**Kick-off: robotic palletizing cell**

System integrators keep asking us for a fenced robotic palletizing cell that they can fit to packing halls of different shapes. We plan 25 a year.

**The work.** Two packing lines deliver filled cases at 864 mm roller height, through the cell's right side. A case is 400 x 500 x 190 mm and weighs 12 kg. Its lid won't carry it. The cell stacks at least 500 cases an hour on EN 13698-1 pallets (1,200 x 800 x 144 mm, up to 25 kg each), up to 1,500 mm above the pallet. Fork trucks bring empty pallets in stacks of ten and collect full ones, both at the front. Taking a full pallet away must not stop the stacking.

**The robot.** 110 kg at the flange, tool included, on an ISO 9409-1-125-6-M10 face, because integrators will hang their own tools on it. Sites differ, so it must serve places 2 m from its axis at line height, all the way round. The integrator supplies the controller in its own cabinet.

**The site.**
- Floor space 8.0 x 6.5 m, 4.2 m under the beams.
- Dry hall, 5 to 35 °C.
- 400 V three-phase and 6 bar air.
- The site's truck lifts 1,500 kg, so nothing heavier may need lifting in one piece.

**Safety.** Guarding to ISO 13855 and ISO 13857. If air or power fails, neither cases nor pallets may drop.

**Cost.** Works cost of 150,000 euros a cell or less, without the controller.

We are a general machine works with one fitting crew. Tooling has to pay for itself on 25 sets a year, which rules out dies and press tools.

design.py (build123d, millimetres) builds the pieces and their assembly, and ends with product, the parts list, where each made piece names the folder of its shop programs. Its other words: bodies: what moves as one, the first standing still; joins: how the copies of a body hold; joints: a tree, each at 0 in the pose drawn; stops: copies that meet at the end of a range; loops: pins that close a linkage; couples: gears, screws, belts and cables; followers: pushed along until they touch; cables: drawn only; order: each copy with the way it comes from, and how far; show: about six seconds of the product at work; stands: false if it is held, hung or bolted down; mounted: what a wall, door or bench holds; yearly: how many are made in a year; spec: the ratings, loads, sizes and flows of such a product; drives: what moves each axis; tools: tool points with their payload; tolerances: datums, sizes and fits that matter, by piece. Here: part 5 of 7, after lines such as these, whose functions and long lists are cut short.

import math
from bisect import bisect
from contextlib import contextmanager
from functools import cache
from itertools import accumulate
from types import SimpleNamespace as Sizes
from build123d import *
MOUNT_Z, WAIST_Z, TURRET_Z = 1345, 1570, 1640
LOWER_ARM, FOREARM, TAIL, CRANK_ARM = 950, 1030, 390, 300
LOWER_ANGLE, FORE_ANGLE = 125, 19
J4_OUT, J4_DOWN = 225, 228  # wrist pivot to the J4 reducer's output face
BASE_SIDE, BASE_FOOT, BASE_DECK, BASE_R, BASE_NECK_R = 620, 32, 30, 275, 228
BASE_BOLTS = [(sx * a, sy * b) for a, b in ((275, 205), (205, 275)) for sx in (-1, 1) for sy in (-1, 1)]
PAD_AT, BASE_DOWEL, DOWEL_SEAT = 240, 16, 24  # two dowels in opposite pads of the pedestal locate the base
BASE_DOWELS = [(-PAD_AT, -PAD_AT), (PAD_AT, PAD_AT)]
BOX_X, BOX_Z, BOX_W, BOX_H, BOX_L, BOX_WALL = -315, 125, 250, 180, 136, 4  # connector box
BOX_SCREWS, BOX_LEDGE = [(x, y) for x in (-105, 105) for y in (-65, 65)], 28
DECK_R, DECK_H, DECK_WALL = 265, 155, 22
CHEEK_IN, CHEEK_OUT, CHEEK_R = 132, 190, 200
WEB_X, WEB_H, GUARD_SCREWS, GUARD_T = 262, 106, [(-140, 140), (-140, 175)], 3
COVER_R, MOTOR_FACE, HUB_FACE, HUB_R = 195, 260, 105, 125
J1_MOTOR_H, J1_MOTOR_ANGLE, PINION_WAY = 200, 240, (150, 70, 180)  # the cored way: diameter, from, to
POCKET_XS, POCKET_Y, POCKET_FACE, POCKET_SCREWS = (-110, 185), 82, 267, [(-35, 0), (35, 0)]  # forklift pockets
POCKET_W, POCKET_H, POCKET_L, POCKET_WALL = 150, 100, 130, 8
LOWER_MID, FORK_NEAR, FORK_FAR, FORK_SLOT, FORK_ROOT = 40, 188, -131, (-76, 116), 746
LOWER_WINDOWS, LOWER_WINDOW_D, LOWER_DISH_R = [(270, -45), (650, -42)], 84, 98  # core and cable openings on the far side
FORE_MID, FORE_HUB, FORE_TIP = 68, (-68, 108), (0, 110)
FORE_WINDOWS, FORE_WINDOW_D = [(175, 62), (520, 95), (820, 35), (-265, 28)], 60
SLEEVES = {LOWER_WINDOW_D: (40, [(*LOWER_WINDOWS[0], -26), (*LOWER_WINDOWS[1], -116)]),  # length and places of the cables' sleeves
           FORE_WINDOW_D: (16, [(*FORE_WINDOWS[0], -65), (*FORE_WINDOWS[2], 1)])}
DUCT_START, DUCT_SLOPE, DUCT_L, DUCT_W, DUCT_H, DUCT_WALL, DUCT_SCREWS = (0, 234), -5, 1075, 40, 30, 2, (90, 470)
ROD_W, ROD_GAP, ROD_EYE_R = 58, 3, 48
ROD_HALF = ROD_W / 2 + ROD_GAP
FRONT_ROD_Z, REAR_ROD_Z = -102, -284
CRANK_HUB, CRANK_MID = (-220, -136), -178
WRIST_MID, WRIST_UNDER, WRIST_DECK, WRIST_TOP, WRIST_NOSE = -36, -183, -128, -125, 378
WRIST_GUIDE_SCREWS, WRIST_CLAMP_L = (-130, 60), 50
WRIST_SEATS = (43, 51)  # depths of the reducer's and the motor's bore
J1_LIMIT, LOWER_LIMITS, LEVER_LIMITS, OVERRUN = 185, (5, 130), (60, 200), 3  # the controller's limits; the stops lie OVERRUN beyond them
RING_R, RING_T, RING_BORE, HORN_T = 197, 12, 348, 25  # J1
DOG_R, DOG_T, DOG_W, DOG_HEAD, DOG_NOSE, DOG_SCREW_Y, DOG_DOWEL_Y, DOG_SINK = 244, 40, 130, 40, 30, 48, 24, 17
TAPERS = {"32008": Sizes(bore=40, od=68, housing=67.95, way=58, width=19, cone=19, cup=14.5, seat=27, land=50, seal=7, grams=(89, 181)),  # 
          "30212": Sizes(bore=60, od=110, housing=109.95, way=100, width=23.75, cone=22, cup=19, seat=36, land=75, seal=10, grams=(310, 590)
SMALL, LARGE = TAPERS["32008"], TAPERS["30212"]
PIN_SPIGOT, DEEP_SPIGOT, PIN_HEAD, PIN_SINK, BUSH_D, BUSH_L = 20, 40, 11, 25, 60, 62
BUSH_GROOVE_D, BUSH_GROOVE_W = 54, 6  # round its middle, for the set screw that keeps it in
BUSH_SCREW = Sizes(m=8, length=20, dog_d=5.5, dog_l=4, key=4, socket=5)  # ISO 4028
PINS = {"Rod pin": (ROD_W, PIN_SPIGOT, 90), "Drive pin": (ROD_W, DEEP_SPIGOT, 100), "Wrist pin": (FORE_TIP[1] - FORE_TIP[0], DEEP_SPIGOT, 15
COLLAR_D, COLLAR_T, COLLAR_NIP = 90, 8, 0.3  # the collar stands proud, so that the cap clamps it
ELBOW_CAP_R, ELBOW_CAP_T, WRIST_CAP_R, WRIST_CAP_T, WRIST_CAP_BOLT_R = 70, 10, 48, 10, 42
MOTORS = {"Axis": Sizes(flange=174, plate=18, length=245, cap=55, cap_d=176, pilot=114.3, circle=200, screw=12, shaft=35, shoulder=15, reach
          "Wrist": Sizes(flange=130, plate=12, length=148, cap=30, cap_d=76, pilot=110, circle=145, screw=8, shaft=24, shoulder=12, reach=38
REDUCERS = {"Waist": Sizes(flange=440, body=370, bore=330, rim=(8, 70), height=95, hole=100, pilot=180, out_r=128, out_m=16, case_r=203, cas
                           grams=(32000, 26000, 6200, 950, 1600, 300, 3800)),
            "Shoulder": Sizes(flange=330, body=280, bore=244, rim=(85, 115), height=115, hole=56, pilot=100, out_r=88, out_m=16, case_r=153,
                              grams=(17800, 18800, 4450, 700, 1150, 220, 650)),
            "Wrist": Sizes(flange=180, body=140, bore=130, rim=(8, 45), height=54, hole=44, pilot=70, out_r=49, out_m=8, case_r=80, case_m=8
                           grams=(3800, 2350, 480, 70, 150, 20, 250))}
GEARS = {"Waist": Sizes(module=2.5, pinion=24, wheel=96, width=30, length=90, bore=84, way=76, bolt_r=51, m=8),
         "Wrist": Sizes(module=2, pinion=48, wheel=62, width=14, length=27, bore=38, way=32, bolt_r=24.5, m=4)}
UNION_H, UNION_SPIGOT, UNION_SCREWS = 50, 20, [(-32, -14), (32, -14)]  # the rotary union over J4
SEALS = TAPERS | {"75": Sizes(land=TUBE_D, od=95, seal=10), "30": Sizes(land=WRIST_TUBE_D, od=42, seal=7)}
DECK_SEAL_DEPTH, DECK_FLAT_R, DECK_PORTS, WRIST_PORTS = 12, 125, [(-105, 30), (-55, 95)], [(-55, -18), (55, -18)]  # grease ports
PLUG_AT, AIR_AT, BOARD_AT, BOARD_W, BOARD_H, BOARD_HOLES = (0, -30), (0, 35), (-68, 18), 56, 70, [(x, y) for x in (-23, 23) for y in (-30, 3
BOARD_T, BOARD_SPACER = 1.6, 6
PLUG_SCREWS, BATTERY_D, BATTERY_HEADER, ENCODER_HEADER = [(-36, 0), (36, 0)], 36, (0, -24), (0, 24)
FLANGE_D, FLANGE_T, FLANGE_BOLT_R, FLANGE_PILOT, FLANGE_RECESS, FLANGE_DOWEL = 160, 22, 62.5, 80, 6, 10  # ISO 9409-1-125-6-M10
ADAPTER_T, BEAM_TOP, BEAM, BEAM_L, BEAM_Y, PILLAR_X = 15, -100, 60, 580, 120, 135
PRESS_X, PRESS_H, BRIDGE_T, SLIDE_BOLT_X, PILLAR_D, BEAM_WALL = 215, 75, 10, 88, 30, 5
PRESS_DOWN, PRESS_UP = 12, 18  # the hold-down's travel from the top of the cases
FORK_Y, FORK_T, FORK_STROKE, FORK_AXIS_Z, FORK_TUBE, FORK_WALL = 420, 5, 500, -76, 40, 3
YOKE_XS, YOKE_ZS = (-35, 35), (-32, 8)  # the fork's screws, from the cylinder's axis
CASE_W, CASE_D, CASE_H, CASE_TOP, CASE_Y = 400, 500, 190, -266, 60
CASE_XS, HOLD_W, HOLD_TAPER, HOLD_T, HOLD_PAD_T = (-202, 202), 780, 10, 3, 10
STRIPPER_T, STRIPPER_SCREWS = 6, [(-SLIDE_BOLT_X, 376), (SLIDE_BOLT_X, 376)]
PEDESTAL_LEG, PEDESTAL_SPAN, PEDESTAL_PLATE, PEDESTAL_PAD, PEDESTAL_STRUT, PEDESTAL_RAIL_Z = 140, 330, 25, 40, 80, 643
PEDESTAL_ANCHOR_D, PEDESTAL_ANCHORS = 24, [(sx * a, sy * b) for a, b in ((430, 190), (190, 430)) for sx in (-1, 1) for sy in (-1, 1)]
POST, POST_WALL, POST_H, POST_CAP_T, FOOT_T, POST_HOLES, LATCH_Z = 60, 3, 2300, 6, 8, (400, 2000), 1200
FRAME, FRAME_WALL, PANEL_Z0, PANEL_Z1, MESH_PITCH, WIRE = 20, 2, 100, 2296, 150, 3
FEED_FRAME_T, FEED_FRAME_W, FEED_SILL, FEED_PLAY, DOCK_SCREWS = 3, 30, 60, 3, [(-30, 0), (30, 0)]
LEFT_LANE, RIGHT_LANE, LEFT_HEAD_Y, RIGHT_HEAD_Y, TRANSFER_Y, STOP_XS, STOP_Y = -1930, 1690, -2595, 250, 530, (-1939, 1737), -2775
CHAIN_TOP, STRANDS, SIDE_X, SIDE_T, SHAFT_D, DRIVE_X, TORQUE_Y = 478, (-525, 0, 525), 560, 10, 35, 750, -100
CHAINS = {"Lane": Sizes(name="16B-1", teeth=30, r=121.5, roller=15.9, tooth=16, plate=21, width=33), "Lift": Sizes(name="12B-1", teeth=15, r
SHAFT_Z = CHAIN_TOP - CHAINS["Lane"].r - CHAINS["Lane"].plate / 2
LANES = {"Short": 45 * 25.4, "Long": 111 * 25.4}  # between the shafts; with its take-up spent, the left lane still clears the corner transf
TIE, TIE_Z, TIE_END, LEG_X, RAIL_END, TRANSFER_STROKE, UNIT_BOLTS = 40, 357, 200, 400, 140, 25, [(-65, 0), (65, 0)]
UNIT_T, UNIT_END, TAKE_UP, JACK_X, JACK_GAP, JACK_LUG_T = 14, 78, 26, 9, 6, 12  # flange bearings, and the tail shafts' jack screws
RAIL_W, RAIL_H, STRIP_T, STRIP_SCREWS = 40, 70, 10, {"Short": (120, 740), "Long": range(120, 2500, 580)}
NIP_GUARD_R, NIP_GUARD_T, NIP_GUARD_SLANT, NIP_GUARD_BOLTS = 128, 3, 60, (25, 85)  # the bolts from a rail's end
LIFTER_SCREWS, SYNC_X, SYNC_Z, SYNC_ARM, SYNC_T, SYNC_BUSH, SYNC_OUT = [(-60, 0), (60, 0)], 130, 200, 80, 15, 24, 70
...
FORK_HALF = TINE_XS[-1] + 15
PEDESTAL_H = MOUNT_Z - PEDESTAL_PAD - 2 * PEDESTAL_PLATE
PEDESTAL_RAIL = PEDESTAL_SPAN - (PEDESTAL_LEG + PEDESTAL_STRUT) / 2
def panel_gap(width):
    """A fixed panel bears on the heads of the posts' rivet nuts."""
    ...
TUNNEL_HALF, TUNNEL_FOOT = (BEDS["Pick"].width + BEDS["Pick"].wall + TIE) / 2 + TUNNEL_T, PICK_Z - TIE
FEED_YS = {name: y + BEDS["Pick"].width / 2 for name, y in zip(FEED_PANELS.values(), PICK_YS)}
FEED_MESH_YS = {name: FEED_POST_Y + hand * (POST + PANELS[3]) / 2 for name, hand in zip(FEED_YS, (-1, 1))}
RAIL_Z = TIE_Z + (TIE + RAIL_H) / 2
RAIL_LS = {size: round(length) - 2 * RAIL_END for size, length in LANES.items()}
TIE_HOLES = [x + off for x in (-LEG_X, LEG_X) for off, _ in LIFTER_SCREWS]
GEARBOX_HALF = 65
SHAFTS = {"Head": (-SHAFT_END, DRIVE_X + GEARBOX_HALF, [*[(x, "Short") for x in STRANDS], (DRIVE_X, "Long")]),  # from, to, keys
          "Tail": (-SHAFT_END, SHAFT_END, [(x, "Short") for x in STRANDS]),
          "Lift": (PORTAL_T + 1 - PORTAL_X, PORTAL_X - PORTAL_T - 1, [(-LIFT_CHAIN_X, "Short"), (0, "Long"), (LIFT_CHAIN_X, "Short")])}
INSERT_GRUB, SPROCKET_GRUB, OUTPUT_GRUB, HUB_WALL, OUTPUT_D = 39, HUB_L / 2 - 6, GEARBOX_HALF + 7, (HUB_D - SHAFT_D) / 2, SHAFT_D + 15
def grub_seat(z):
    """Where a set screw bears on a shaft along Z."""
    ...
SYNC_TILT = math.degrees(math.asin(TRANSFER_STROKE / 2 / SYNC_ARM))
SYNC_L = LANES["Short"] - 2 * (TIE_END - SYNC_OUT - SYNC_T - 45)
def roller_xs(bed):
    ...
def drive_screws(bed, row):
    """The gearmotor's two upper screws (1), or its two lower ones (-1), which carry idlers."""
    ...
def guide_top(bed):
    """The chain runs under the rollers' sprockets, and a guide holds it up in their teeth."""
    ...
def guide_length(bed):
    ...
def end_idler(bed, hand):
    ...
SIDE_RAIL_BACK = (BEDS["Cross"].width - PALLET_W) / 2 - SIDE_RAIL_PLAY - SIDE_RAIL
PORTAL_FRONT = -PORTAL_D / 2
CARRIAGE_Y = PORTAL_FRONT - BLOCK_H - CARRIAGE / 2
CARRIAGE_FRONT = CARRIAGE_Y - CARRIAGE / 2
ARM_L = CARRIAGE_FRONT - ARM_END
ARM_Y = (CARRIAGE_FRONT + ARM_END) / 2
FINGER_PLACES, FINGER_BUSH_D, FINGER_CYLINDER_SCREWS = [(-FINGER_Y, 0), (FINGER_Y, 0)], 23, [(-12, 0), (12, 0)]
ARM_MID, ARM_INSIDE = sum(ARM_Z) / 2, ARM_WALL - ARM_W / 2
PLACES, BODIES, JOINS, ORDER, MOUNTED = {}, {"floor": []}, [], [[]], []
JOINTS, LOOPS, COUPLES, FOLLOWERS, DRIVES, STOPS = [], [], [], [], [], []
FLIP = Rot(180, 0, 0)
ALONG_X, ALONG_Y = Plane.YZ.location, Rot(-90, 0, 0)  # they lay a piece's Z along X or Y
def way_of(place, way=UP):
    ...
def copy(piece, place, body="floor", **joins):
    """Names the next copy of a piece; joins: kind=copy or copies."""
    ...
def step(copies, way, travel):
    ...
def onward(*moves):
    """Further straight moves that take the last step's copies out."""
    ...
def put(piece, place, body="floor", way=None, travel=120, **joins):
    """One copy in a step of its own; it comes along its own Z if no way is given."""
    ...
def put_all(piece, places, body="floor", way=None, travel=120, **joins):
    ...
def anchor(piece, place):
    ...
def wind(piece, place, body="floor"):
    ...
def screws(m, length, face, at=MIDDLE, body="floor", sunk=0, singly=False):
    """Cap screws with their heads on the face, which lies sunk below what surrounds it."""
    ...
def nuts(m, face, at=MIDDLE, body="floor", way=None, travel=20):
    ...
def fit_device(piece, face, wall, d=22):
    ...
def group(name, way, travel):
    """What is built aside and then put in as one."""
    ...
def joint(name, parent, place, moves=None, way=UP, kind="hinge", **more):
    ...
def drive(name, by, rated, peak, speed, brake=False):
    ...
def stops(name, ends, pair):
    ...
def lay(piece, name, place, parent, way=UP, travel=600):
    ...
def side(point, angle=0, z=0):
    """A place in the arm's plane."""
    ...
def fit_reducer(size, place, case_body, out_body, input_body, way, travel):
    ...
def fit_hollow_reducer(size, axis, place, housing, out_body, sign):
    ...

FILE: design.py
def fit_motor(size, axis, place, housing, gears=None, wheel=None, phase=0):
    """A motor with its pinion, which meshes with the wheel, or with the reducer's own input gear."""
    m, name, body, shaft = MOTORS[size], f"{size} motor ", f"{axis} rotor", place * Rot(0, 0, phase)
    with group(f"{axis} motor", way_of(place), m.reach + 45):
        frame, rotor, *_ = step([copy(name + "frame", place, housing), copy(name + "rotor", shaft, body),
                                 *[copy(name + part, place, housing) for part in ("stator", "brake", "encoder", "cap")],
                                 *[copy(name + "bearing", place * Pos(0, 0, z * m.length), housing) for z in (0.04, 0.68)]], way_of(place), 100)
        if gears:
            g = GEARS[gears]
            end = shaft * Pos(0, 0, -m.shoulder - g.length)
            gear = put(f"{gears} pinion", end, body, way_of(place, DOWN))
            put("Pinion washer", end * FLIP, body)
            screws(m.end, 45 if size == "Axis" else 20, end * FLIP * Pos(0, 0, 3), body=body)
            COUPLES.append({"follows": body, "drive": f"{axis} gear", "ratio": -g.wheel / g.pinion, "between": [gear, wheel]})
        else:
            output = place * Pos(0, 0, HUB_FACE - MOTOR_FACE)
            gear = put("Shoulder reducer input", output, body, way_of(place, DOWN))
            screws(m.end, 25, output * Pos(0, 0, INPUT_END) * FLIP, body=body)
            COUPLES.append({"follows": body, "drive": axis, "ratio": REDUCERS["Shoulder"].ratio * way_of(place)[1], "between": [gear, wheel], "unit": True})
    for x, y in ring(m.circle / 2, 4, 45):
        screws(m.screw, 35 if m.screw > 8 else 25, place * Pos(x, y, m.plate), body=housing)
        if axis == "J1" and min(way_of(place, (x, y, 0))[:2]) > 0:  # the one under the lower arm is brought in past the motor
            onward((0, 60, 0), (-500, 0, 0))
    joint(body, housing, place)
    return frame, rotor


def fit_bearings(size, faces, spacer, link, body, shaft_body):
    """A taper roller bearing and a seal into each of the faces, which look outward, and the spacer between them."""
    b = TAPERS[size]
    for k, face in enumerate(faces):
        seat = face * Pos(0, 0, -b.seat)
        step([copy(f"Outer ring {size}", seat, body, press=link), copy(f"Inner ring {size}", seat, shaft_body)], way_of(face), 60)
        put(f"Shaft seal {size}", face, body, travel=30, press=link)
        if not k:
            put(spacer, seat * Pos(0, 0, b.width - b.cone) * FLIP, shaft_body, travel=160)


def fit_eye(host_face, link, body, host, width=ROD_W, spacer="Rod eye spacer"):
    fit_bearings("32008", (host_face * Pos(0, 0, ROD_GAP) * FLIP, host_face * Pos(0, 0, ROD_GAP + width)), spacer, link, body, host)
    put("Pin spacer", host_face, host, way_of(host_face, DOWN), 30)


def fit_grease_ports(face, places, body):
    """A nipple to fill by, and a plug that is taken out meanwhile to vent."""
    put("Grease nipple", face * Pos(*places[0]), body, travel=20)
    screws(6, 8, face, places[1:], body)


def fit_sleeves(d, place, link, body):
    put_all(f"Cable sleeve {d}", [place * Pos(*p) for p in SLEEVES[d][1]], body, way_of(place, DOWN), 60, press=link)


def fit_bush(place, face, link, body):
    put("Pin bush", place * face.location, body, press=link)
    put("Bush screw", place * beside_bush(face, BUSH_GROOVE_D / 2 + BUSH_SCREW.length).location, body, travel=50)


def fit_pin(piece, host_face, host):
    width, _, screw = PINS[piece]
    put(piece, host_face, host, travel=screw + 10)
    screws(16, screw, host_face * Pos(0, 0, width + ROD_GAP - SMALL.seat + SMALL.width + PIN_HEAD - PIN_SINK), body=host)


def fit_rod(piece, body, start, end, angle, z, hosts, way, pins=("Rod pin", "Rod pin")):
    """hosts: the body at each end, and the side of the rod on which it lies. Gives the second end's face."""
    faces = [(side(p, 0, z + hand * ROD_HALF) * (FLIP if hand > 0 else Pos()), host) for p, (host, hand) in zip((start, end), hosts)]
    with group(body, way, 160):
        link = put(piece, side(start, angle, z), body)
        for face, host in faces:
            fit_eye(face, link, body, host)
    for name, end_face in zip(pins, faces):
        fit_pin(name, *end_face)
    joint(body, hosts[0][0], side(start, 0, z), way=DOWN)
    LOOPS.append({"between": [body, hosts[1][0]], "at": side(end, 0, z).position, "axis": BACK})
    return faces[1]


TURRET, FORE, HAND = side(Vector(0, TURRET_Z)), side(ELBOW, FORE_ANGLE), side(WRIST)
TOOL = Pos(WRIST.X + J4_OUT, 0, WRIST.Y - J4_DOWN)
UNION = TOOL * Pos(0, 0, J4_DOWN + WRIST_DECK)
PANEL = Plane((BOX_X - BOX_L, 0, MOUNT_Z + BOX_Z), FRONT, LEFT).location
BATTERY = PANEL * Pos(0, BOX_H / 2, 58 - BOX_L) * ALONG_Y
MOTOR_PLACES = {"J1": Pos(J1_MOTOR.X, J1_MOTOR.Y, TURRET_Z + J1_MOTOR_H) * Rot(0, 0, -90), "J2": side(SHOULDER, 0, MOTOR_FACE),
                "J3": side(SHOULDER, 180, -MOTOR_FACE) * FLIP, "J4": TOOL * Pos(0, -CENTRES["Wrist"], J4_DOWN + WRIST_TOP)}


def build_arm():
    shoulder, lower = REDUCERS["Shoulder"], side(SHOULDER, LOWER_ANGLE)
    joint("J1", "floor", Pos(0, 0, TURRET_Z), "turret", range=[-J1_LIMIT, J1_LIMIT])
    # The controller also keeps the elbow between 30 and 155 degrees, and the tool off fence and pedestal
    joint("J2", "turret", side(SHOULDER, 0, HUB_FACE), "lower arm", DOWN, range=[LOWER_ANGLE - a for a in LOWER_LIMITS[::-1]], after={"J1": 90, "J3": 39})
    joint("J3", "turret", side(SHOULDER, 0, -HUB_FACE), "lever", DOWN, range=[FORE_ANGLE + 180 - a for a in LEVER_LIMITS[::-1]], after={"J1": 90, "J2": 80})
    joint("elbow", "lower arm", side(ELBOW), "forearm", DOWN)
    joint("crank", "lower arm", side(ELBOW, 0, CRANK_MID), way=DOWN)
    joint("wrist", "forearm", side(WRIST, 0, FORE_MID), way=DOWN)
    joint("J4", "wrist", TOOL, "tool", range=[-360, 360])
    with group("waist", UP, 300):
        turret = put("Turret", TURRET, "turret", UP)
        waist_gear = fit_hollow_reducer("Waist", "J1", Pos(0, 0, WAIST_Z), "turret", "floor", 1)
        put_all("Dog dowel", [Pos(*p, TURRET_Z + DOWEL_SEAT) * FLIP for p in DOG_DOWELS], "turret", press=turret)
        dog = put("Stop dog", Pos(0, 0, TURRET_Z) * FLIP, "turret")
        screws(16, 45, Pos(0, 0, TURRET_Z - DOG_HEAD + DOG_SINK) * FLIP, DOG_SCREWS, "turret", DOG_SINK)
        with group("base", DOWN, 120):
            base, ring_seat = put("Base", Pos(0, 0, MOUNT_Z)), Pos(0, 0, MOUNT_Z + RING_SEAT)
            stop_ring = put("Stop ring", ring_seat, "J1 stop")
            put("Stop horn", ring_seat, "J1 stop", weld=stop_ring)
            dampers = [put("Crash damper", ring_seat * seat.location, "J1 stop", travel=20) for seat in DAMPER_SEATS]
            pegs = put_all("Shoulder screw", [ring_seat * Pos(*p) for p in RING_SCREWS])
        screws(16, 50, Pos(0, 0, WAIST_Z - BASE_DECK) * FLIP, output_bolts(REDUCERS["Waist"]))
    joint("J1 stop", "floor", ring_seat * Pos(0, 0, RING_T / 2), range=[-RING_SWING, RING_SWING])
    stops("J1 stop", (-RING_SWING, RING_SWING), (stop_ring, pegs[0]))
    FOLLOWERS.extend({"joint": "J1 stop", "between": [damper, dog], "pushed": True} for damper in dampers)
    screws(20, 65, Pos(0, 0, MOUNT_Z + BASE_FOOT), BASE_BOLTS, singly=True)
    put("Cable tube", Pos(0, 0, WAIST_Z), travel=280, glue=base)
    put("Shaft seal 75", Pos(0, 0, TURRET_Z + DECK_H - DECK_SEAL_DEPTH + SEALS["75"].seal), "turret", press=turret)
    fit_grease_ports(Pos(0, 0, TURRET_Z + DECK_H), DECK_PORTS, "turret")
    buffer = put("Buffer", TURRET * Pos(STOP_BAR), "turret", RIGHT, 200)
    put("Stop bar", TURRET * Pos(STOP_BAR), "turret", travel=2 * CHEEK_OUT + 10, press=buffer)
    with group("lower arm", UP, 400):
        fit_sleeves(LOWER_WINDOW_D, lower, put("Lower arm", lower, "lower arm"), "lower arm")
    put("Lever", side(SHOULDER, FORE_ANGLE + 180), "lever", LEFT, 400)
    crankshafts = {}
    for axis, body, output in (("J2", "lower arm", lower * Pos(0, 0, HUB_FACE)), ("J3", "lever", side(SHOULDER, FORE_ANGLE + 180, -HUB_FACE) * FLIP)):
        square = MOTOR_PLACES[axis] * Pos(0, 0, HUB_FACE - MOTOR_FACE)
        crankshafts[axis] = fit_reducer("Shoulder", output, "turret", body, None, way_of(output), 140)[-1]
        PLACES["Shoulder reducer case"][-1] = square
        screws(16, 140, output * Pos(0, 0, shoulder.height), output_bolts(shoulder), body)
        cover = MOTOR_PLACES[axis] * Pos(0, 0, -COVER_H)
        put("Motor cover", cover, "turret")
        screws(12, 70, cover * Pos(0, 0, COVER_STEP + 18), case_bolts(shoulder), "turret")
        fit_grease_ports(MOTOR_PLACES[axis], GREASE_PORTS, "turret")

    with group("forearm", way_of(lower, RIGHT), 300):
        forearm = put("Forearm", FORE, "forearm")
        fit_bush(FORE, TAIL_BUSH, forearm, "forearm")
        fit_bearings("30212", (side(ELBOW, 0, FORE_HUB[0]) * FLIP, side(ELBOW, 0, FORE_HUB[1])), "Forearm spacer", forearm, "forearm", "lower arm")
        fit_eye(side(WRIST, 0, -ROD_GAP), forearm, "forearm", "wrist", FORE_TIP[1], "Wrist eye spacer")
        fit_sleeves(FORE_WINDOW_D, FORE, forearm, "forearm")
    put("Elbow shaft", side(ELBOW), "lower arm", travel=420)
    cap = lower * Pos(LOWER_ARM, 0, FORK_NEAR + COLLAR_NIP)
    put("Elbow cap", cap, "lower arm")
    screws(6, 20, cap * Pos(0, 0, ELBOW_CAP_T), ring(ELBOW_CAP_R, 4, 45), "lower arm")
    put("Elbow sleeve", side(ELBOW), "lower arm", BACK, 170)
    with group("crank", BACK, 100):
        crank = put("Crank", side(ELBOW), "crank")
        fit_bearings("30212", (side(ELBOW, 0, CRANK_HUB[0]) * FLIP, side(ELBOW, 0, CRANK_HUB[1])), "Crank spacer", crank, "crank", "lower arm")
        free_end = fit_rod("Front rod", "front rod", ELBOW + TO_FRONT, WRIST + TO_FRONT, FORE_ANGLE, FRONT_ROD_Z, (("crank", -1), ("wrist", 1)), FRONT, ["Rod pin"])
    put("Elbow washer", side(ELBOW), "lower arm", BACK)
    screws(20, 45, side(ELBOW, 0, CRANK_HUB[0] - 2) * FLIP, body="lower arm")

    with group("wrist", way_of(FORE, (0.5, -0.866, 0)), 200):
        wrist = put("Wrist", HAND, "wrist")
        fit_bush(HAND, WRIST_BUSH, wrist, "wrist")
        put("Shaft seal 30", TOOL * Pos(0, 0, J4_DOWN + WRIST_UNDER + WRIST_SEATS[0] + SEALS["30"].seal), "wrist", DOWN, press=wrist)
        fit_grease_ports(UNION, WRIST_PORTS, "wrist")
        wrist_gear = fit_hollow_reducer("Wrist", "J4", TOOL, "wrist", "tool", -1)
        drive("J4", fit_motor("Wrist", "J4", MOTOR_PLACES["J4"], "wrist", "Wrist", wrist_gear), 220, 600, 420, True)
        nose = HAND * facing((WRIST_NOSE, 0, WRIST_MID), RIGHT).location
        put_all("Hose clamp", [nose * Pos(x, 0) * Rot(0, 0, 180 * (x < 0)) for x in WRIST_GUIDE_SCREWS], "wrist")
        put("Hose plate", nose * Pos(0, 0, WRIST_CLAMP_L), "wrist")
        screws(8, 70, nose * Pos(0, 0, WRIST_CLAMP_L + 5), [(x, 0) for x in WRIST_GUIDE_SCREWS], "wrist")
    fit_pin("Wrist pin", side(WRIST, 0, -ROD_GAP), "wrist")
    fit_pin("Rod pin", *free_end)
    cap = FORE * Pos(FOREARM, 0, FORE_TIP[1])
    put("Wrist cap", cap, "forearm")
    screws(4, 20, cap * Pos(0, 0, WRIST_CAP_T), ring(WRIST_CAP_BOLT_R, 3), "forearm")

    behind = way_of(lower, BACK)
    fit_rod("Rear rod", "drive rod", SHOULDER + TO_TAIL, ELBOW + TO_TAIL, LOWER_ANGLE, 0, (("lever", -1), ("forearm", 1)), behind, 2 * ["Drive pin"])
    fit_rod("Rear rod", "level rod", SHOULDER + TO_REAR, ELBOW + TO_REAR, LOWER_ANGLE, REAR_ROD_Z, (("turret", 1), ("crank", 1)), BACK)
    drive("J1", fit_motor("Axis", "J1", MOTOR_PLACES["J1"], "turret", "Waist", waist_gear, 180 / GEARS["Waist"].pinion), 3100, 7800, 145, True)
    for axis, speed in (("J2", 130), ("J3", 140)):
        drive(axis, fit_motor("Axis", axis, MOTOR_PLACES[axis], "turret", wheel=crankshafts[axis]), 4300, 9000, speed, True)

    put("Plug guard", TURRET * GUARD_FACE.location, "turret")
    screws(6, 12, TURRET * GUARD_FACE.offset(GUARD_T).location, GUARD_SCREWS, "turret")
    seat = FORE * DUCT_SEAT.location
    put("Cable duct", seat * Plane((0, 0, DUCT_H / 2), UP, RIGHT).location, "forearm", way_of(seat))
    screws(8, 16, seat * Pos(0, 0, DUCT_WALL), [(x, 0) for x in DUCT_SCREWS], "forearm", DUCT_H)
    for hand in (1, -1):
        for x in POCKET_XS:
            face = TURRET * facing((x, POCKET_Y, hand * POCKET_FACE), (0, 0, hand)).location
            put("Forklift pocket", face * Plane((-POCKET_L / 2, 0, POCKET_W / 2), UP, RIGHT).location, "turret", way_of(face))
            screws(16, 30, face * Pos(0, 0, POCKET_WALL), POCKET_SCREWS, "turret", POCKET_W)

    put("Harness grip", Plane((BOX_X, 0, MOUNT_Z + BOX_Z), DOWN, RIGHT).location, way=LEFT, press=base)
    with group("connector box", LEFT, 120):
        put("Connector box", PANEL * Pos(0, 0, -BOX_L))
        fit_device("Battery case", BATTERY, BOX_WALL, BATTERY_D)
    put_all("Box spacer", [PANEL * Pos(*p, -BOX_L) for p in BOX_SCREWS], travel=BOX_L + 10)
    with group("connector panel", LEFT, 80):
        put("Connector panel", PANEL)
        outside, inside = PANEL * Pos(0, 0, BOX_WALL), PANEL * Pos(*BOARD_AT) * FLIP
        put("Robot socket", outside * Pos(*PLUG_AT))
        screws(4, 10, outside * Pos(*PLUG_AT, 6), PLUG_SCREWS)
        fit_device("Air fitting", outside * Pos(*AIR_AT), BOX_WALL, 10)
        put_all("Board spacer", [inside * Pos(*p) for p in BOARD_HOLES])
        put("Battery board", inside * Pos(0, 0, BOARD_SPACER))
        screws(3, 12, inside * Pos(0, 0, BOARD_SPACER + BOARD_T), BOARD_HOLES)
    screws(8, 160, outside, BOX_SCREWS)
    put("Robot plug", outside * Pos(*PLUG_AT))


def build_gripper():
    flange = put("Tool flange", TOOL, "tool", DOWN)
    screws(8, 25, TOOL * Pos(0, 0, 8 - FLANGE_T) * FLIP, output_bolts(REDUCERS["Wrist"]), "tool", 8)
    tube = put("Wrist tube", TOOL * Pos(0, 0, FLANGE_RECESS - FLANGE_T), "tool", DOWN, 140, glue=flange)
    step([copy("Union body", UNION, "wrist"), copy("Union rotor", UNION, "tool", glue=tube)], UP, UNION_SPIGOT + 10)
    onward((0, 150, 0))
    screws(5, 16, UNION * Pos(0, 0, 5), UNION_SCREWS, "wrist", UNION_H)
    put("Dowel", TOOL * Pos(*DOWEL_AT[0], -FLANGE_T - 10), "tool", DOWN, press=flange)
    with group("adapter", DOWN, 100):
        adapter = put("Adapter plate", TOOL * Pos(0, 0, ADAPTER_Z), "tool")
        put("Centring ring", TOOL * Pos(0, 0, -FLANGE_T), "tool", press=adapter)
        put("Valve terminal", TOOL * Pos(*VALVE_AT, -FLANGE_T), "tool")
        screws(5, 30, TOOL * Pos(*VALVE_AT, 20 - FLANGE_T), VALVE_SCREWS, "tool")
    screws(10, 35, TOOL * Pos(0, 0, ADAPTER_Z) * FLIP, FLANGE_BOLTS, "tool")
    slide = TOOL * Pos(0, 0, FORK_AXIS_Z)
    with group("gripper frame", DOWN, 200):
        starts = [TOOL * Pos(-BEAM_L / 2, y, BEAM_TOP - BEAM / 2) * ALONG_X for y in (-BEAM_Y, BEAM_Y)]
        for start, beam in zip(starts, put_all("Gripper beam", starts, "tool", UP)):
            for end in (FLIP, Pos(0, 0, BEAM_L)):
                put("Beam cap", start * end, "tool", travel=30, press=beam)
        fork = step([copy("Fork cylinder", slide, "tool"), copy("Fork piston", slide, "fork")], UP, 80)
        inside = TOOL * Pos(0, 0, BEAM_TOP - BEAM_WALL) * FLIP
        screws(8, 20, inside, corners(SLIDE_BOLT_X, BEAM_Y), "tool", BEAM)
        put("Stripper", TOOL, "tool", DOWN)
        screws(8, 20, TOOL * Pos(0, 0, BEAM_TOP - STRIPPER_T) * FLIP, SLIDE_THREADS[-2:], "tool")
        put_all("Gripper pillar", [TOOL * Pos(*p, BEAM_TOP) for p in corners(PILLAR_X, BEAM_Y)], "tool")
        screws(10, 25, inside, corners(PILLAR_X, BEAM_Y), "tool", BEAM)
        put_all("Cylinder bridge", [TOOL * Pos(x, 0, BEAM_TOP) for x in (-PRESS_X, PRESS_X)], "tool")
        screws(6, 16, inside, corners(PRESS_X, BEAM_Y), "tool", BEAM)
        for x in (-PRESS_X, PRESS_X):
            seat = TOOL * Pos(x, 0, BEAM_TOP + BRIDGE_T)
            press = step([copy("Press cylinder", seat, "tool"), copy("Press piston", seat, "hold-down")], UP, 200)
            screws(6, 80, seat * Pos(0, 0, PRESS_H - 5), PRESS_SCREWS, "tool", 5)
    screws(10, 35, TOOL * Pos(0, 0, -FLANGE_T), corners(PILLAR_X, BEAM_Y), "tool")
    with group("hold-down", RIGHT, HOLD_W):
        pan = put("Hold down", TOOL * Pos(0, 0, CASE_TOP), "hold-down")
        put_all("Hold down pad", [TOOL * Pos(x, 0, CASE_TOP + HOLD_T) for x in (-PRESS_X, PRESS_X)], "hold-down", weld=pan)
    screws(5, 16, TOOL * Pos(0, 0, CASE_TOP + HOLD_T + HOLD_PAD_T + 7), [(x, y) for x in (-PRESS_X, PRESS_X) for _, y in PRESS_FOOT_SCREWS], "hold-down")
    with group("fork", BACK, 700):
        back = put("Fork back", TOOL * Plane.XZ.offset(-FORK_Y - FORK_T).location, "fork")
        behind = TOOL * Pos(0, FORK_Y + FORK_T + FORK_TUBE / 2, TINE_TOP)
        bar = put("Fork bar", behind * Pos(-FORK_HALF, 0, FORK_TUBE / 2) * ALONG_X, "fork", BACK, weld=back)
        put_all("Fork upright", [behind * Pos(x, 0, FORK_TUBE) for x in YOKE_XS], "fork", BACK, weld=[back, bar])
        put_all("Tine", [TOOL * Pos(x, FORK_Y, TINE_TOP) for x in TINE_XS], "fork", FRONT, 50, weld=[back, bar])
    screws(10, 25, slide * Pos(0, FORK_Y + FORK_T + FORK_WALL) * ALONG_Y, YOKE_SCREWS, "fork", FORK_TUBE)
    for k, x in enumerate(CASE_XS, 1):
        lay("Case", f"case {k}", TOOL * Pos(x, CASE_Y, CASE_TOP - CASE_H), "fork", FRONT)
    joint("fork", "tool", slide, way=BACK, kind="slide", range=[0, FORK_STROKE], after={"hold-down": PRESS_UP})
    joint("hold-down", "tool", seat, kind="slide", range=[-PRESS_DOWN, PRESS_UP])
    drive("fork", fork, 410, 480, 600)
    drive("hold-down", press, 530, 530, 200)  # two cylinders on one valve give this force
    stops("fork", (0, FORK_STROKE), fork)
    stops("hold-down", (-PRESS_DOWN, PRESS_UP), press)


def build_pedestal():
    foot, quarters = anchor("Pedestal foot", Pos()), [Rot(0, 0, a) for a in range(0, 360, 90)]
    MOUNTED.extend(put_all("Pedestal anchor", [Pos(*p, PEDESTAL_PLATE) for p in PEDESTAL_ANCHORS]))
    legs = put_all("Pedestal leg", [q * Pos(PEDESTAL_SPAN, PEDESTAL_SPAN, PEDESTAL_PLATE) for q in quarters], weld=foot)
    struts = put_all("Pedestal strut", [q * Pos(0, PEDESTAL_SPAN, PEDESTAL_PLATE) for q in quarters], weld=foot)
    for k, q in enumerate(quarters):
        for x, leg in ((PEDESTAL_STRUT / 2, legs[k]), (-PEDESTAL_STRUT / 2 - PEDESTAL_RAIL, legs[(k + 1) % 4])):
            put("Pedestal rail", q * Pos(x, PEDESTAL_SPAN, PEDESTAL_RAIL_Z) * ALONG_X, way=way_of(q, BACK), weld=[struts[k], leg])
    deck = put("Pedestal top", Pos(0, 0, PEDESTAL_PLATE + PEDESTAL_H), weld=legs + struts)
    pads = put_all("Pedestal pad", [q * Pos(PAD_AT, PAD_AT, MOUNT_Z - PEDESTAL_PAD) for q in quarters], weld=deck)
    for spot, pad in zip(BASE_DOWELS, (pads[2], pads[0])):
        put("Base dowel", Pos(*spot, MOUNT_Z - DOWEL_SEAT), press=pad)


# ---- Conveyors

GEARMOTORS, BED_MOTORS, GATE_SWITCHES = [], [], []


def set_screw(m, hub, z, body):
    put(f"Set screw M{m}", hub * grub_seat(z).offset(m).location, body, travel=20)


def bearing_unit(face, body, shaft_body, way, travel):
    step([copy("Bearing housing", face, body), copy("Bearing insert", face, shaft_body)], way_of(face, way), travel)


def fix_bearing_unit(face, body, shaft_body, length=25):
    screws(12, length, face * Pos(0, 0, UNIT_T), UNIT_BOLTS, body)
    set_screw(6, face, INSERT_GRUB, shaft_body)


def fit_take_up(face, lug, body, shaft_body):
    """A tail bearing is bolted through slots, and a jack screw pushes it along them."""
    put("Nut plate", face * Pos(0, 0, -2 * SIDE_T), body, UP, 200)
    fix_bearing_unit(face, body, shaft_body, 35)
    nuts(8, lug * Pos(0, 0, JACK_LUG_T), body=body)
    screws(8, 55, lug * Pos(0, 0, 55 - JACK_GAP), body=body)


def fit_key(size, hub, body):
    put(f"{size} key", hub, body, way_of(hub, RIGHT), 20)


def fit_sprocket(size, line, z, body, keyed=True):
    """It slides on from the shaft's nearer end, hub first."""
    hub = line * Pos(0, 0, z) * (FLIP if z > 0 else Pos())
    if keyed:
        fit_key("Short", hub, body)
    wheel = put(f"{size} sprocket", hub, body, way_of(hub, DOWN), 900 - abs(z))
    set_screw(8, hub, SPROCKET_GRUB, body)
    return wheel


def fit_gearmotor(place, hub, body, shaft_body, travel=150):
    GEARMOTORS.append(place)
    return step([copy("Gearbox", place, body), copy("Gearbox output", hub, shaft_body), copy("Gearbox motor", place, body)], way_of(hub), travel)


def stand(piece, place):
    return put(piece, place * Pos(0, 0, FOOT_T), weld=anchor("Leg foot", place))


def fit_sync_shaft(name, place, ties):
    body, middle = name + " sync", LANES["Short"] / 2
    line = place * Pos(SYNC_X, middle, SYNC_Z) * Plane.XZ.location * Rot(0, 0, SYNC_TILT)
    arms = [line * Pos(0, 0, hand * (middle - TIE_END) - SYNC_T - 10) for hand in (1, -1)]
    faces = [place * Pos(SYNC_X, middle, SYNC_Z) * Rot(0, 0, turn) * Plane.XZ.offset(middle - TIE_END + SYNC_OUT + SYNC_T).location for turn in (0, 180)]
    for y, tie in zip((TIE_END, 2 * middle - TIE_END), ties):
        put("Sync fork", place * Pos(SYNC_X + SYNC_ARM, y), name, FRONT, 60, weld=tie)
    with group(body, DOWN, 60):
        put_all("Sync arm", arms, body, travel=SYNC_L, weld=put("Sync shaft", line * Pos(0, 0, -SYNC_L / 2), body))
    onward((-SYNC_X, 0, 0), (0, -SYNC_L - 100, 0))
    for face in faces:
        foot = anchor("Leg foot", Pos(face.position.X, (face * Pos(0, 0, -SYNC_T / 2)).position.Y))
        put("Sync stand", face, travel=70, weld=foot)
        bearing_unit(face, "floor", body, UP, 50)
        fix_bearing_unit(face, "floor", body, 30)
    for arm in arms:
        put("Sync bush", arm * Pos(SYNC_ARM, 0, SYNC_T), body, travel=30)
        screws(12, 35, arm * Pos(SYNC_ARM, 0, SYNC_T + 20), body=body)
    joint(body, "floor", faces[0] * Pos(0, 0, 19))
    LOOPS.append({"between": [name, body], "at": (arms[0] * Pos(SYNC_ARM, 0, SYNC_T + 10)).position, "axis": FRONT, "type": "slot", "along": RIGHT})

def build_lane(name, size, place, hand, lifting=False):
    """A three-strand chain conveyor with its gearmotor on the side hand; a corner transfer stands on four guided air cylinders."""
    length, body, head, tail = LANES[size], name if lifting else "floor", name + " head", name + " tail"
    ties = []
    for y in (TIE_END, length - TIE_END) if size == "Short" else (TIE_END, length / 2, length - TIE_END):
        spots, tie = [place * Pos(x, y) for x in (-LEG_X, LEG_X)], place * Pos(-SIDE_X, y, TIE_Z) * ALONG_X
        if lifting:
            for spot in spots:
                lifter = step([copy("Lifter barrel", spot), copy("Lifter piston", spot, body)], UP, 100)
                MOUNTED.append(lifter[0])
            ties.append(put("Cross tie", tie, body, UP))
            screws(8, 55, place * Pos(0, y, TIE_Z + TIE / 2), [(x, 0) for x in TIE_HOLES], body)
        else:
            legs = [stand("Lane leg", spot) for spot in spots]
            if y == length / 2:
                bearer = place * Pos(0, y + TIE, 2 * SHAFT_Z - CHAIN_TOP - 15)
                put("Cross tie", bearer * Pos(-SIDE_X, 0, -TIE / 2) * ALONG_X, way=UP, travel=200, weld=legs)
                put("Return strip", bearer)
                screws(8, 55, bearer * Pos(0, 0, 6), [(x, 0) for x in TIE_HOLES[::3]], sunk=9)
                nuts(8, bearer * Pos(0, 0, -TIE) * FLIP, [(x, 0) for x in TIE_HOLES[::3]])
            ties.append(put("Cross tie", tie, way=UP, weld=legs))
    if lifting:
        fit_sync_shaft(name, place, ties)
    sides = put_all(f"{size} side plate", [place * Pos(x, 0) for x in (-SIDE_X - SIDE_T, SIDE_X)], body, UP, weld=ties)
    put_all(f"{size} chain rail", [place * Pos(x, RAIL_END, RAIL_Z) * ALONG_Y for x in STRANDS], body, UP, weld=ties)
    rail_top = place * Pos(0, RAIL_END, TIE_Z + TIE / 2 + RAIL_H)
    put_all(f"{size} wear strip", [rail_top * Pos(x, 0) for x in STRANDS], body)
    screws(5, 10, rail_top * Pos(0, 0, 5), [(x, y) for x in STRANDS for y in STRIP_SCREWS[size]], body, 7)

    def face(x, y):
        return place * Pos(x, y, SHAFT_Z) * Rot(0, 0, 180 * (x < 0)) * ALONG_X

    outer, wheels, lugs = SIDE_X + SIDE_T, {}, {}
    put("Torque post", face(hand * outer, TORQUE_Y), body, weld=sides[hand > 0])
    for x, ahead in ((-outer, 1), (outer, -1)):
        lugs[x] = face(x, length) * Plane((ahead * (UNIT_END + JACK_GAP), 0, JACK_X), UP, (ahead, 0, 0)).location
        put("Take up lug", lugs[x], body, way_of(face(x, length)), 40, weld=sides[x > 0])
    for y, shaft_body, piece in ((length, tail, "Tail shaft"), (0, head, "Head shaft")):
        line = face(hand, y) * Pos(0, 0, -1)
        with group(shaft_body, UP, 300):
            put(piece, line, shaft_body)
            wheels[y], *_ = [fit_sprocket("Lane", line, x, shaft_body) for x in sorted(STRANDS, key=abs)]
        for x in (-outer, outer):
            bearing_unit(face(x, y), body, shaft_body, UP, 250 if shaft_body == head and x * hand > 0 else 50)
            if shaft_body == head:
                fix_bearing_unit(face(x, y), body, head)
            else:
                fit_take_up(face(x, y), lugs[x], body, tail)
        joint(shaft_body, body, line, way=(0, 0, hand))
    hub = line * Pos(0, 0, DRIVE_X)
    fit_key("Long", hub, head)
    motor = fit_gearmotor(place * Pos(hand * DRIVE_X, 0, SHAFT_Z), hub, body, head)
    set_screw(8, hub, -OUTPUT_GRUB, head)
    screws(12, 150, face(hand * (DRIVE_X + GEARBOX_HALF), TORQUE_Y), body=body)
    chains = [wind(f"{size} chain", place * Pos(x, 0, SHAFT_Z) * ALONG_X, body) for x in STRANDS]
    COUPLES.append({"follows": tail, "drive": head, "between": [wheels[length], wheels[0]], "belt": chains[1]})
    drive(head, motor[:2], 380, 600, 95, True)
    if lifting:
        joint(name, "floor", spot * Pos(0, 0, 200), kind="slide", range=[-TRANSFER_STROKE, 0])
        drive(name, lifter, 16000, 18000, 60)  # four cylinders on one valve give this force
        stops(name, (-TRANSFER_STROKE, 0), lifter)
    return chains


def fit_nip_guards(place):
    """Over the sprockets at the place, at a lane's front end."""
    half, bolts = RAIL_W / 2 + NIP_GUARD_T, [(RAIL_END + y, 0) for y in NIP_GUARD_BOLTS]
    put_all("Nip guard", [place * Pos(x + off, 0, SHAFT_Z) for x in STRANDS for off in (-half, RAIL_W / 2)], way=way_of(Rot(NIP_GUARD_SLANT, 0, 0), BACK), travel=320)
    for x in STRANDS:
        screws(6, 55, place * facing((x - half, 0, RAIL_Z), LEFT).location, bolts)
        nuts(6, place * facing((x + half, 0, RAIL_Z), RIGHT).location, bolts)


def fit_rollers(name, size, place):
    """Gearmotor, idlers, chain guides, rollers and tangential chain."""
    bed, motor_body = BEDS[size], name + " drive"
    inner, outer = place * ALONG_Y, place * Plane.XZ.offset(bed.wall).location
    seat, ends = outer * Pos(*bed.drive), [end_idler(bed, hand) for hand in (-1, 1)]
    BED_MOTORS.append(seat)
    motor = step([copy("Worm box", seat), copy(f"{size} worm output", seat, motor_body), copy("Worm motor", seat)], way_of(seat), 60)
    screws(8, 20, inner, [(x, -z) for x, z in drive_screws(bed, 1)])
    joint(motor_body, "floor", seat, way=DOWN)
    drive(motor_body, motor[:2], 45, 70, 360, True)
    for turn in (0, 180):
        guide = inner * Pos(0, BED_GUIDE_H / 2 - guide_top(bed)) * Rot(0, 0, turn)
        put(f"{size} chain guide", guide, way=way_of(guide, RIGHT), travel=bed.count * bed.pitch / 2 + 20)
        screws(5, 30, guide * Pos(0, 0, IDLER_L), [(x, 0) for x in bed.guide])
    wheels = {}
    for k, (x, z) in enumerate(drive_screws(bed, -1) + ends, 1):
        spot, body = inner * Pos(x, -z), f"{name} idler {k}"
        wheels[body] = step([copy("Idler hub", spot), copy("Idler wheel", spot, body)], way_of(spot), 30)[1]
        screws(8, 45, spot * Pos(0, 0, IDLER_L))
        joint(body, "floor", spot * Pos(0, 0, BED_CHAIN_Y))
    nuts(8, outer, ends)
    for k, x in enumerate(roller_xs(bed), 1):
        spot, body = inner * Pos(x, -bed.z), f"{name} roller {k}"
        axle, wheels[body] = copy(f"{size} axle", spot), copy(f"{size} roller", spot, body)
        moves = [(bed.d, 0, 0)] * (k == bed.under_stop) + bed.way_out
        ORDER[-1].append({"put": [axle, wheels[body]], "path": [way_of(place, move) for move in moves]})
        joint(body, "floor", spot * Pos(0, 0, bed.width / 2))
    for face, z in ((outer, bed.z), (inner * Pos(0, 0, bed.width + bed.wall), -bed.z)):
        screws(bed.m, 20, face, [(x, z) for x in roller_xs(bed)])
    chain = wind(f"{size} chain", place)
    COUPLES.extend({"follows": body, "drive": motor_body, "between": [wheel, motor[1]], "belt": chain, "crossed": "idler" in body} for body, wheel in wheels.items())


def fit_side_rail(name, place):
    """The rail whose middle lies over the place on a frame of the cross conveyor."""
    bed = BEDS["Cross"]
    bolts = [(k * bed.pitch + x, z) for k in RAIL_BRACKETS for x, z in RAIL_BRACKET_BOLTS]
    with group(name, UP, 150):
        rail = put("Side rail", place * Pos(-SIDE_RAIL_L / 2, SIDE_RAIL_BACK + SIDE_RAIL / 2, SIDE_RAIL_Z) * ALONG_X, way=UP)
        put_all("Rail bracket", [place * Pos(k * bed.pitch, 0) for k in RAIL_BRACKETS], way=way_of(place, FRONT), weld=rail)
    screws(8, 20, place * Plane.XZ.offset(bed.wall + RAIL_BRACKET_T).location, bolts)
    nuts(8, place * ALONG_Y, [(x, -z) for x, z in bolts])


BUILD_STOP = Pos(BUILD_X - (PALLET_L + BLADE_FOOT) / 2 - 0.5, BUILD_Y)


def fit_build_stop():
    body, ends = "build stop", [-BLADE_STROKE, 0]
    cylinder = step([copy("Stopper barrel", BUILD_STOP), copy("Stopper piston", BUILD_STOP, body)], UP, 100)
    MOUNTED.append(cylinder[0])
    put("Stop blade", BUILD_STOP, body)
    screws(8, 20, BUILD_STOP * Pos(0, 0, BLADE_Z[0] + BLADE_T), BLADE_SCREWS, body)
    joint(body, "floor", BUILD_STOP * Pos(0, 0, 240), kind="slide", range=ends)
    drive(body, cylinder, 200, 250, 200)
    stops(body, ends, cylinder)


def build_conveyors():
    bed, frames = BEDS["Cross"], {}
    for spot in PALLET_SENSORS:
        anchor("Photocell", Pos(*spot))
    rear = Pos(CROSS_X, CROSS_Y + bed.width) * Rot(0, 0, 180)
    for turn, place in ((-1, rear), (1, Pos(CROSS_X, CROSS_Y))):
        for hand, piece in ((-1, "Cross frame left"), (1, "Cross frame right")):
            legs = [stand("Cross leg", place * Pos(hand * x, -32) * Rot(0, 0, 90)) for x in CROSS_LEGS]
            frames.setdefault(hand * turn, []).append(put(piece, place, weld=legs))
    for hand, start in ((-1, 0), (1, -guide_length(bed))):
        put("Guide ledge", rear * Pos(start, LEDGE_W / 2, guide_top(bed) - BED_GUIDE_H - LEDGE_T / 2) * ALONG_X, way=FRONT, weld=frames[hand][0])
    fit_build_stop()
    left = build_lane("left lane", "Long", Pos(LEFT_LANE, LEFT_HEAD_Y), 1)  # it runs back through the left bay to the corner transfer
    right = build_lane("right lane", "Long", Pos(RIGHT_LANE, RIGHT_HEAD_Y) * Rot(0, 0, 180), 1)
    fit_nip_guards(Pos(LEFT_LANE, LEFT_HEAD_Y))
    fit_nip_guards(Pos(RIGHT_LANE, RIGHT_HEAD_Y - RAIL_LS["Long"] - 2 * RAIL_END))
    build_lane("left transfer", "Short", Pos(LEFT_LANE, TRANSFER_Y), -1, True)
    build_lane("right transfer", "Short", Pos(RIGHT_LANE, TRANSFER_Y), -1, True)
    put("Pallet stop", Pos(END_STOP_X, BUILD_Y), travel=320, weld=frames[-1])
    fit_rollers("cross", "Cross", rear)
    fit_side_rail("front rail", Pos(CROSS_X, CROSS_Y))
    for name, k in zip(("right rear rail", "left rear rail"), REAR_RAILS):  # the right one also ends the corner transfer's run
        fit_side_rail(name, rear * Pos(k * bed.pitch, 0))
    middle = Pos(BUILD_X, BUILD_Y, bed.z + bed.d / 2)
    lay("Pallet", "build pallet", middle, "floor", RIGHT, 500)
    lay("Pallet", "corner pallet", Pos(LEFT_LANE, BUILD_Y - 20, CHAIN_TOP), "left transfer")
    for (x, y), chains in zip(LANE_PALLETS, (left, right)):
        put("Pallet", Pos(x, y, CHAIN_TOP), rests=chains)

    bed = BEDS["Pick"]
    for k, (y0, foot) in enumerate(zip(PICK_YS, PICK_FOOT_OUT), 1):
        place, plates = Pos(RIGHT_LANE, y0), []
        for y, out in ((0, -foot), (bed.width + bed.wall, foot)):
            line = place * Pos(0, y - bed.wall / 2)
            legs = [put("Pick leg", line * Pos(hand * PICK_LEG_X, 0, FOOT_T), weld=anchor("Leg foot", line * Pos(hand * PICK_FOOT_X, out))) for hand in (-1, 1)]
            beam = put("Pick beam", line * Pos(-PICK_LEG_X - TIE / 2, 0, PICK_Z - TIE / 2) * ALONG_X, way=UP, weld=legs)
            plates.append(put("Pick frame", place * Pos(0, y), weld=beam))
        put("Case stop", place * Pos(CASE_XS[0] - CASE_W / 2 - 1, bed.width / 2), weld=plates)
        put("Case guide", place, weld=plates[0])
        for x in CASE_SENSOR_XS:
            seat = place * Pos(x, bed.width, CASE_SENSOR_Z)
            put("Case sensor", seat, way=FRONT)
            screws(6, 16, seat * Pos(0, bed.wall) * ALONG_Y, CASE_SENSOR_SCREWS)
        fit_rollers(f"pick {k}", "Pick", place)
    for k, x in enumerate(CASE_XS, 1):
        lay("Case", f"waiting case {k}", place * Pos(x, CASE_EDGE + CASE_D / 2, bed.z + bed.d / 2), "floor")

    for hand, x in GUIDE_POSTS.items():
        place = Pos(LEFT_LANE, GUIDE_Y) * Rot(0, 0, 90 - 90 * hand)
        face = place * Pos(GUIDE_X, 0, GUIDE_Z)
        for _, y in GUIDE_BOLTS:
            put("Guide arm", face * Pos(GUIDE_ARM_X, y, -GUIDE_ARM / 2) * ALONG_X, way=UP, weld=stand("Guide post", place * Pos(x, y)))
        with group("right pallet guide" if hand > 0 else "left pallet guide", UP, 200):
            put_all("Guide gusset", [face * Pos(0, y) for _, y in GUIDE_BOLTS], way=way_of(face, RIGHT), travel=200, weld=put("Pallet guide", face))
        put_all("Large washer", [face * Pos(*p, GUIDE_T) for p in GUIDE_BOLTS])
        screws(12, 25, face * Pos(0, 0, GUIDE_T + 3), GUIDE_BOLTS)
        nuts(12, face * Pos(0, 0, -GUIDE_ARM_WALL) * FLIP, GUIDE_BOLTS)
        onward(way_of(face, (260, 0, 0)))
    for x in STOP_XS:
        place = Pos(x, STOP_Y)
        skirt = anchor("Stop skirt", place)
        for spot in SKIRT_ANCHORS:
            anchor("Floor anchor", place * Pos(*spot, STOP_T))
        put_all("Stop gusset", [place * Pos(off, 0) for off in (-GUSSET_X, GUSSET_X)], way=FRONT, weld=skirt)
        put("Stop plate", place, way=FRONT)
        face, bolts = place * Plane.XZ.offset(4).location, [(off, STOP_BOLT_Z) for off in STOP_BOLTS]
        put_all("Large washer", [face * Pos(*p) for p in bolts])
        screws(12, 25, face * Pos(0, 0, 3), bolts)
        nuts(12, place * Pos(0, STOP_T, STOP_BOLT_Z) * ALONG_Y, [(off, 0) for off in STOP_BOLTS])


PORTAL, FINGERS_OPEN = Pos(RIGHT_LANE, PORTAL_Y), dict.fromkeys(("left fingers", "right fingers"), FINGER_STROKE)
WEBS = [PORTAL * Pos(-PORTAL_X, 0), PORTAL * Pos(PORTAL_X, 0) * Rot(0, 0, 180)]


def fit_cross_shaft(body, z, driven):
    """One of the lift's two shafts, let down between the columns. Gives its sprockets and its gearmotor."""
    line, faces, motor = PORTAL * Pos(0, 0, z) * ALONG_X, [web * Pos(PORTAL_T, 0, z) * ALONG_X for web in WEBS], None
    cheeks = [PORTAL * Rot(0, 0, turn) * Pos(HOIST_CHEEK_X + HOIST_CHEEK_T, 0, z) * ALONG_X for turn in (0, 180) if driven]
    with group(body, UP, PORTAL_H + 320 - z):
        if driven:
            put("Lift shaft", line, body)
            fit_key("Long", line, body)
            motor = fit_gearmotor(PORTAL * Pos(0, 0, z), line, "floor", body, PORTAL_X + 100)
            set_screw(8, line, -OUTPUT_GRUB, body)
            for face in cheeks:
                bearing_unit(face, "floor", body, UP, PORTAL_X)
        else:
            put("Idler shaft", line * Pos(0, 0, -SHAFTS["Lift"][1]), body)
        wheels = [fit_sprocket("Lift", line, x, body, driven) for x in (-LIFT_CHAIN_X, LIFT_CHAIN_X)]
        for face in faces:
            bearing_unit(face, "floor", body, DOWN, 50)
    for face in faces:
        fix_bearing_unit(face, "floor", body, 35)
        nuts(12, face * Pos(0, 0, -PORTAL_T) * FLIP, UNIT_BOLTS)
    for face in cheeks:
        fix_bearing_unit(face, "floor", body)
    return wheels, motor


def build_portal():
    """The dispenser's columns and the idler shaft, which lies under the right lane."""
    columns = [put("Portal column", web, weld=anchor("Portal foot", web * Pos(PORTAL_W / 2, 0))) for web in WEBS]
    for x, column in zip((-OUTRIGGER_X, OUTRIGGER_X), columns):
        tip = PORTAL * Pos(x, PORTAL_FRONT - OUTRIGGER_L)
        put("Outrigger", tip * Pos(0, 0, OUTRIGGER_Z) * ALONG_Y, way=UP, weld=[column, stand("Outrigger leg", tip * Pos(0, 40))])
    for z in LIMIT_ZS:
        seat = PORTAL * Pos(-LIMIT_X, PORTAL_FRONT + PORTAL_T, z) * ALONG_Y
        put("Limit switch", seat, way=RIGHT)
        screws(4, 12, seat * Pos(0, 0, -PORTAL_T) * FLIP, LIMIT_SCREWS)
    return columns, fit_cross_shaft("lift idler", LIFT_SHAFTS[0], False)[0]


def build_dispenser(columns, idlers):
    beam = put("Portal beam", PORTAL * Pos(-PORTAL_X, PORTAL_FRONT - 40, PORTAL_H - PORTAL_BEAM / 2) * ALONG_X, way=FRONT, weld=columns)
    put("Torque bracket", PORTAL * Pos(-GEARBOX_HALF - BRACKET_T, 0), way=BACK, weld=beam)
    put_all("Hoist cheek", [PORTAL * Pos(x, 0) for x in (-HOIST_CHEEK_X - HOIST_CHEEK_T, HOIST_CHEEK_X)], way=BACK, weld=beam)
    for x, column in zip((-LIFT_RAIL_X, LIFT_RAIL_X), columns):
        rail = PORTAL * Pos(x, PORTAL_FRONT)
        stop = put("Lift stop", rail * Pos(0, -17, LIFT_RAIL_Z[0] - 10), way=FRONT, weld=column)
        _, low, high = step([copy("Lift rail", rail), *[copy("Lift block", rail * Pos(0, 0, z), "lift") for z in CARRIAGE_ZS]], FRONT, 100)
        screws(6, 20, rail * Plane.XZ.offset(13).location, [(0, z) for z in LIFT_RAIL_HOLES[::2]], sunk=9)
        ORDER[-1][-1]["aside"] = {low: [0, 0, -40], high: [0, 0, -30]}
    wheels, motor = fit_cross_shaft("lift shaft", LIFT_SHAFTS[1], True)
    screws(12, 150, PORTAL * Pos(GEARBOX_HALF, TORQUE_Y, LIFT_SHAFTS[1]) * ALONG_X)
    chains = [wind("Lift chain", PORTAL * Pos(x, 0, LIFT_SHAFTS[0]) * ALONG_X * Rot(0, 0, 90)) for x in (-LIFT_CHAIN_X, LIFT_CHAIN_X)]
    for k, web in enumerate(WEBS, 1):
        with group(f"chain guard {k}", way_of(web, LEFT), 100):
            put("Chain hood", web, way=way_of(web, RIGHT), weld=put("Chain guard", web * Pos(-2, 0)))
        screws(6, 8, web * facing((-2, 0, 0), LEFT).location, [(0, -z) for z in COVER_SCREWS])

    plane, arms = PORTAL * Pos(0, CARRIAGE_Y), {}
    with group("carriage", FRONT, 150):
        beams = put_all("Carriage beam", [plane * Pos(-CARRIAGE_L / 2, 0, z) * ALONG_X for z in CARRIAGE_ZS], "lift", FRONT)
        uprights = put_all("Carriage upright", [plane * Pos(x, 0, CARRIAGE_ZS[0] + CARRIAGE / 2) for x in (-UPRIGHT_X, UPRIGHT_X)], "lift", FRONT, weld=beams)
        posts = put_all("Carriage post", [plane * Pos(x, 0, CARRIAGE_ZS[0] + CARRIAGE / 2) for x in (-CARRIAGE_POST_X, CARRIAGE_POST_X)], "lift", FRONT, weld=beams)
        braces = put_all("Carriage brace", [plane * Pos(15 - UPRIGHT_X, 0, z) * ALONG_X for z in BRACE_ZS], "lift", FRONT, weld=uprights)
        put_all("Brace rib", [plane * Pos(hand * (UPRIGHT_X - 15 - BRACE_RIB_L / 2), -15, BRACE_ZS[0] + 20) * Plane.XZ.location for hand in (-1, 1)], "lift", weld=braces[0])
        put("Carriage stay", plane * Pos(0, 0, BRACE_ZS[0] + 25), "lift", FRONT, weld=braces)
        put("Valve plate", plane * Pos(0, -15), "lift", FRONT, weld=braces[1])
        for z, carrier in zip(CARRIAGE_ZS, beams):
            put("Beam doubler", PORTAL * Pos(0, CARRIAGE_FRONT, z) * Plane.XZ.location, "lift", weld=carrier)
        doublers = put_all("Lug doubler", [plane * Pos(x, CARRIAGE / 2, CARRIAGE_ZS[1]) * ALONG_Y for x in (-LUG_DOUBLER_X, LUG_DOUBLER_X)], "lift", weld=beams[1])
        for hand, piece in ((-1, "Mast left"), (1, "Mast right")):
            turn = Rot(0, 0, 90 - 90 * hand)
            arms[hand] = put("Lift arm", PORTAL * Pos(hand * ARM_X, ARM_Y, ARM_MID) * turn * Plane.XZ.offset(-ARM_L / 2).location, "lift", FRONT, weld=[beams[0], posts[hand > 0]])
            put("Arm end plate", PORTAL * Pos(hand * ARM_X, ARM_END - 5, FINGER_Z) * turn * Plane.XZ.location, "lift", FRONT, weld=arms[hand])
            upright, face = uprights[hand > 0], PORTAL * Pos(hand * sum(MAST_X) / 2, MAST_Y)
            put_all("Brace end", [plane * turn * Pos(UPRIGHT_X + 15, 0, z) * ALONG_X for z in BRACE_ZS], "lift", BACK, weld=upright)
            stay = put("Mast stay", PORTAL * Pos(hand * (UPRIGHT_X + 20), CARRIAGE_FRONT, 1160) * ALONG_Y, "lift", FRONT, weld=upright)
            guide = put(piece, PORTAL, "lift", FRONT, weld=[*beams, stay])
            put("Mast lip", face * Pos(0, 0, MAST_Z[1]), "lift", FRONT, weld=guide)
        valves = plane * Pos(170, -15, 1170) * ALONG_Y
        put("Valve terminal", valves, "lift")
        screws(5, 25, valves * Pos(0, 0, 20), VALVE_SCREWS, "lift")
    screws(6, 12, plane * Plane.XZ.offset(CARRIAGE_WALL - CARRIAGE / 2).location,
           [(x + a, z + b) for x in (-LIFT_RAIL_X, LIFT_RAIL_X) for z in CARRIAGE_ZS for a, b in BLOCK_SCREWS], "lift", CARRIAGE)
    for hand, turn in ((-1, 180), (1, 0)):
        seat = PORTAL * Pos(hand * LIFT_CHAIN_X, -CHAINS["Lift"].r, CARRIAGE_ZS[1] - 10) * Rot(0, 0, turn)
        put("Chain lug", PORTAL * Pos(0, 0, CARRIAGE_ZS[1]) * Rot(0, turn, 0), "lift", way_of(seat, LEFT), 100, weld=doublers[hand > 0])
        jaw = put("Chain anchor", seat, "lift", way_of(seat, LEFT), 100)
        screws(8, 35, seat * Pos(0, 0, 20), [(x, 0) for x in ANCHOR_SCREWS], "lift")
    for hand, body in ((-1, "left fingers"), (1, "right fingers")):
        line = PORTAL * Pos(hand * ARM_X, ARM_Y, FINGER_Z) * Rot(0, 0, 90 - 90 * hand) * ALONG_X
        walls, yoke = [line * turn * Pos(0, 0, ARM_W / 2) for turn in (FLIP, Pos())], line * Pos(0, 0, YOKE_X)
        for wall in walls:
            put_all("Finger bush", [wall * Pos(*p) for p in FINGER_PLACES], "lift", travel=20, press=arms[hand])
        cylinder = step([copy("Finger cylinder", line, "lift"), copy("Finger piston", line, body)], way_of(line), ARM_W)
        screws(6, 16, walls[0], FINGER_CYLINDER_SCREWS, "lift")
        put_all("Finger", [yoke * Pos(*p, -FINGER_L) for p in FINGER_PLACES], body, way_of(line, DOWN), 150)
        put("Finger yoke", yoke, body, travel=30)
        screws(10, 25, yoke * Pos(0, 0, YOKE_T), FINGER_PLACES, body)
        screws(8, 20, yoke * Pos(0, 0, YOKE_T), body=body)
        put("Arm plug", PORTAL * Pos(hand * ARM_X, ARM_END - 10, FINGER_Z) * Plane.XZ.location, "lift")
        joint(body, "lift", line, kind="slide", range=[0, FINGER_STROKE])
        drive(body, cylinder, 410, 480, 200)
        stops(body, (0, FINGER_STROKE), cylinder)
    rise = PORTAL_H - PORTAL_BEAM - CARRIAGE_ZS[1] - 40
    for z, body in zip(LIFT_SHAFTS, ("lift idler", "lift shaft")):
        joint(body, "floor", PORTAL * Pos(0, 0, z), way=RIGHT)
    joint("lift", "floor", rail * Pos(0, -15, CARRIAGE_ZS[0]), kind="slide", range=[-LIFT_DOWN, rise], after=FINGERS_OPEN)
    drive("lift", motor[:2], 8300, 13000, 76, True)
    stops("lift", [-LIFT_DOWN], (low, stop))
    stops("lift", [rise], (high, beam))
    COUPLES.append({"follows": "lift shaft", "drive": "lift", "ratio": -math.degrees(1 / CHAINS["Lift"].r), "between": [wheels[1], jaw], "belt": chains[1]})
    COUPLES.append({"follows": "lift idler", "drive": "lift shaft", "between": [idlers[0], wheels[0]], "belt": chains[0]})


# ---- Guarding and desk

def build_panel(name, place, width, body="floor", feed=None):
    """A welded panel that runs from the place along its X, with the mesh toward -Y; feed: the conveyor that it has an opening for."""
    gap = panel_gap(width)
    with group(name, UP, POST_H):
        uprights = put_all("Panel upright", [place * Pos(x, 0, PANEL_Z0) for x in (gap + FRAME / 2, width - gap - FRAME / 2)], body)
        rails = put_all(f"Panel rail {width}", [place * Pos(gap + FRAME, 0, z) * ALONG_X for z in (PANEL_Z0 + FRAME / 2, PANEL_Z1 - FRAME / 2)], body, way_of(place, FRONT), weld=uprights)
        mesh = place * Pos(width / 2, -(FRAME + WIRE) / 2, (PANEL_Z0 + PANEL_Z1) / 2) * Plane.XZ.offset(-WIRE / 2).location
        wires = put(f"{feed} feed mesh" if feed else f"Mesh {width}", mesh, body, way_of(place, FRONT), weld=uprights + rails)
        if feed:
            face = mesh * Pos(FEED_YS[feed] - FEED_MESH_YS[feed], -(PANEL_Z0 + PANEL_Z1) / 2, WIRE)
            sill = face * Pos(0, TUNNEL_FOOT - FEED_SILL / 2)
            put("Feed frame", face, weld=wires)
            put("Dock switch", sill * Pos(0, 0, FEED_FRAME_T))
            screws(4, 10, sill * FLIP, DOCK_SCREWS)
    return uprights + rails
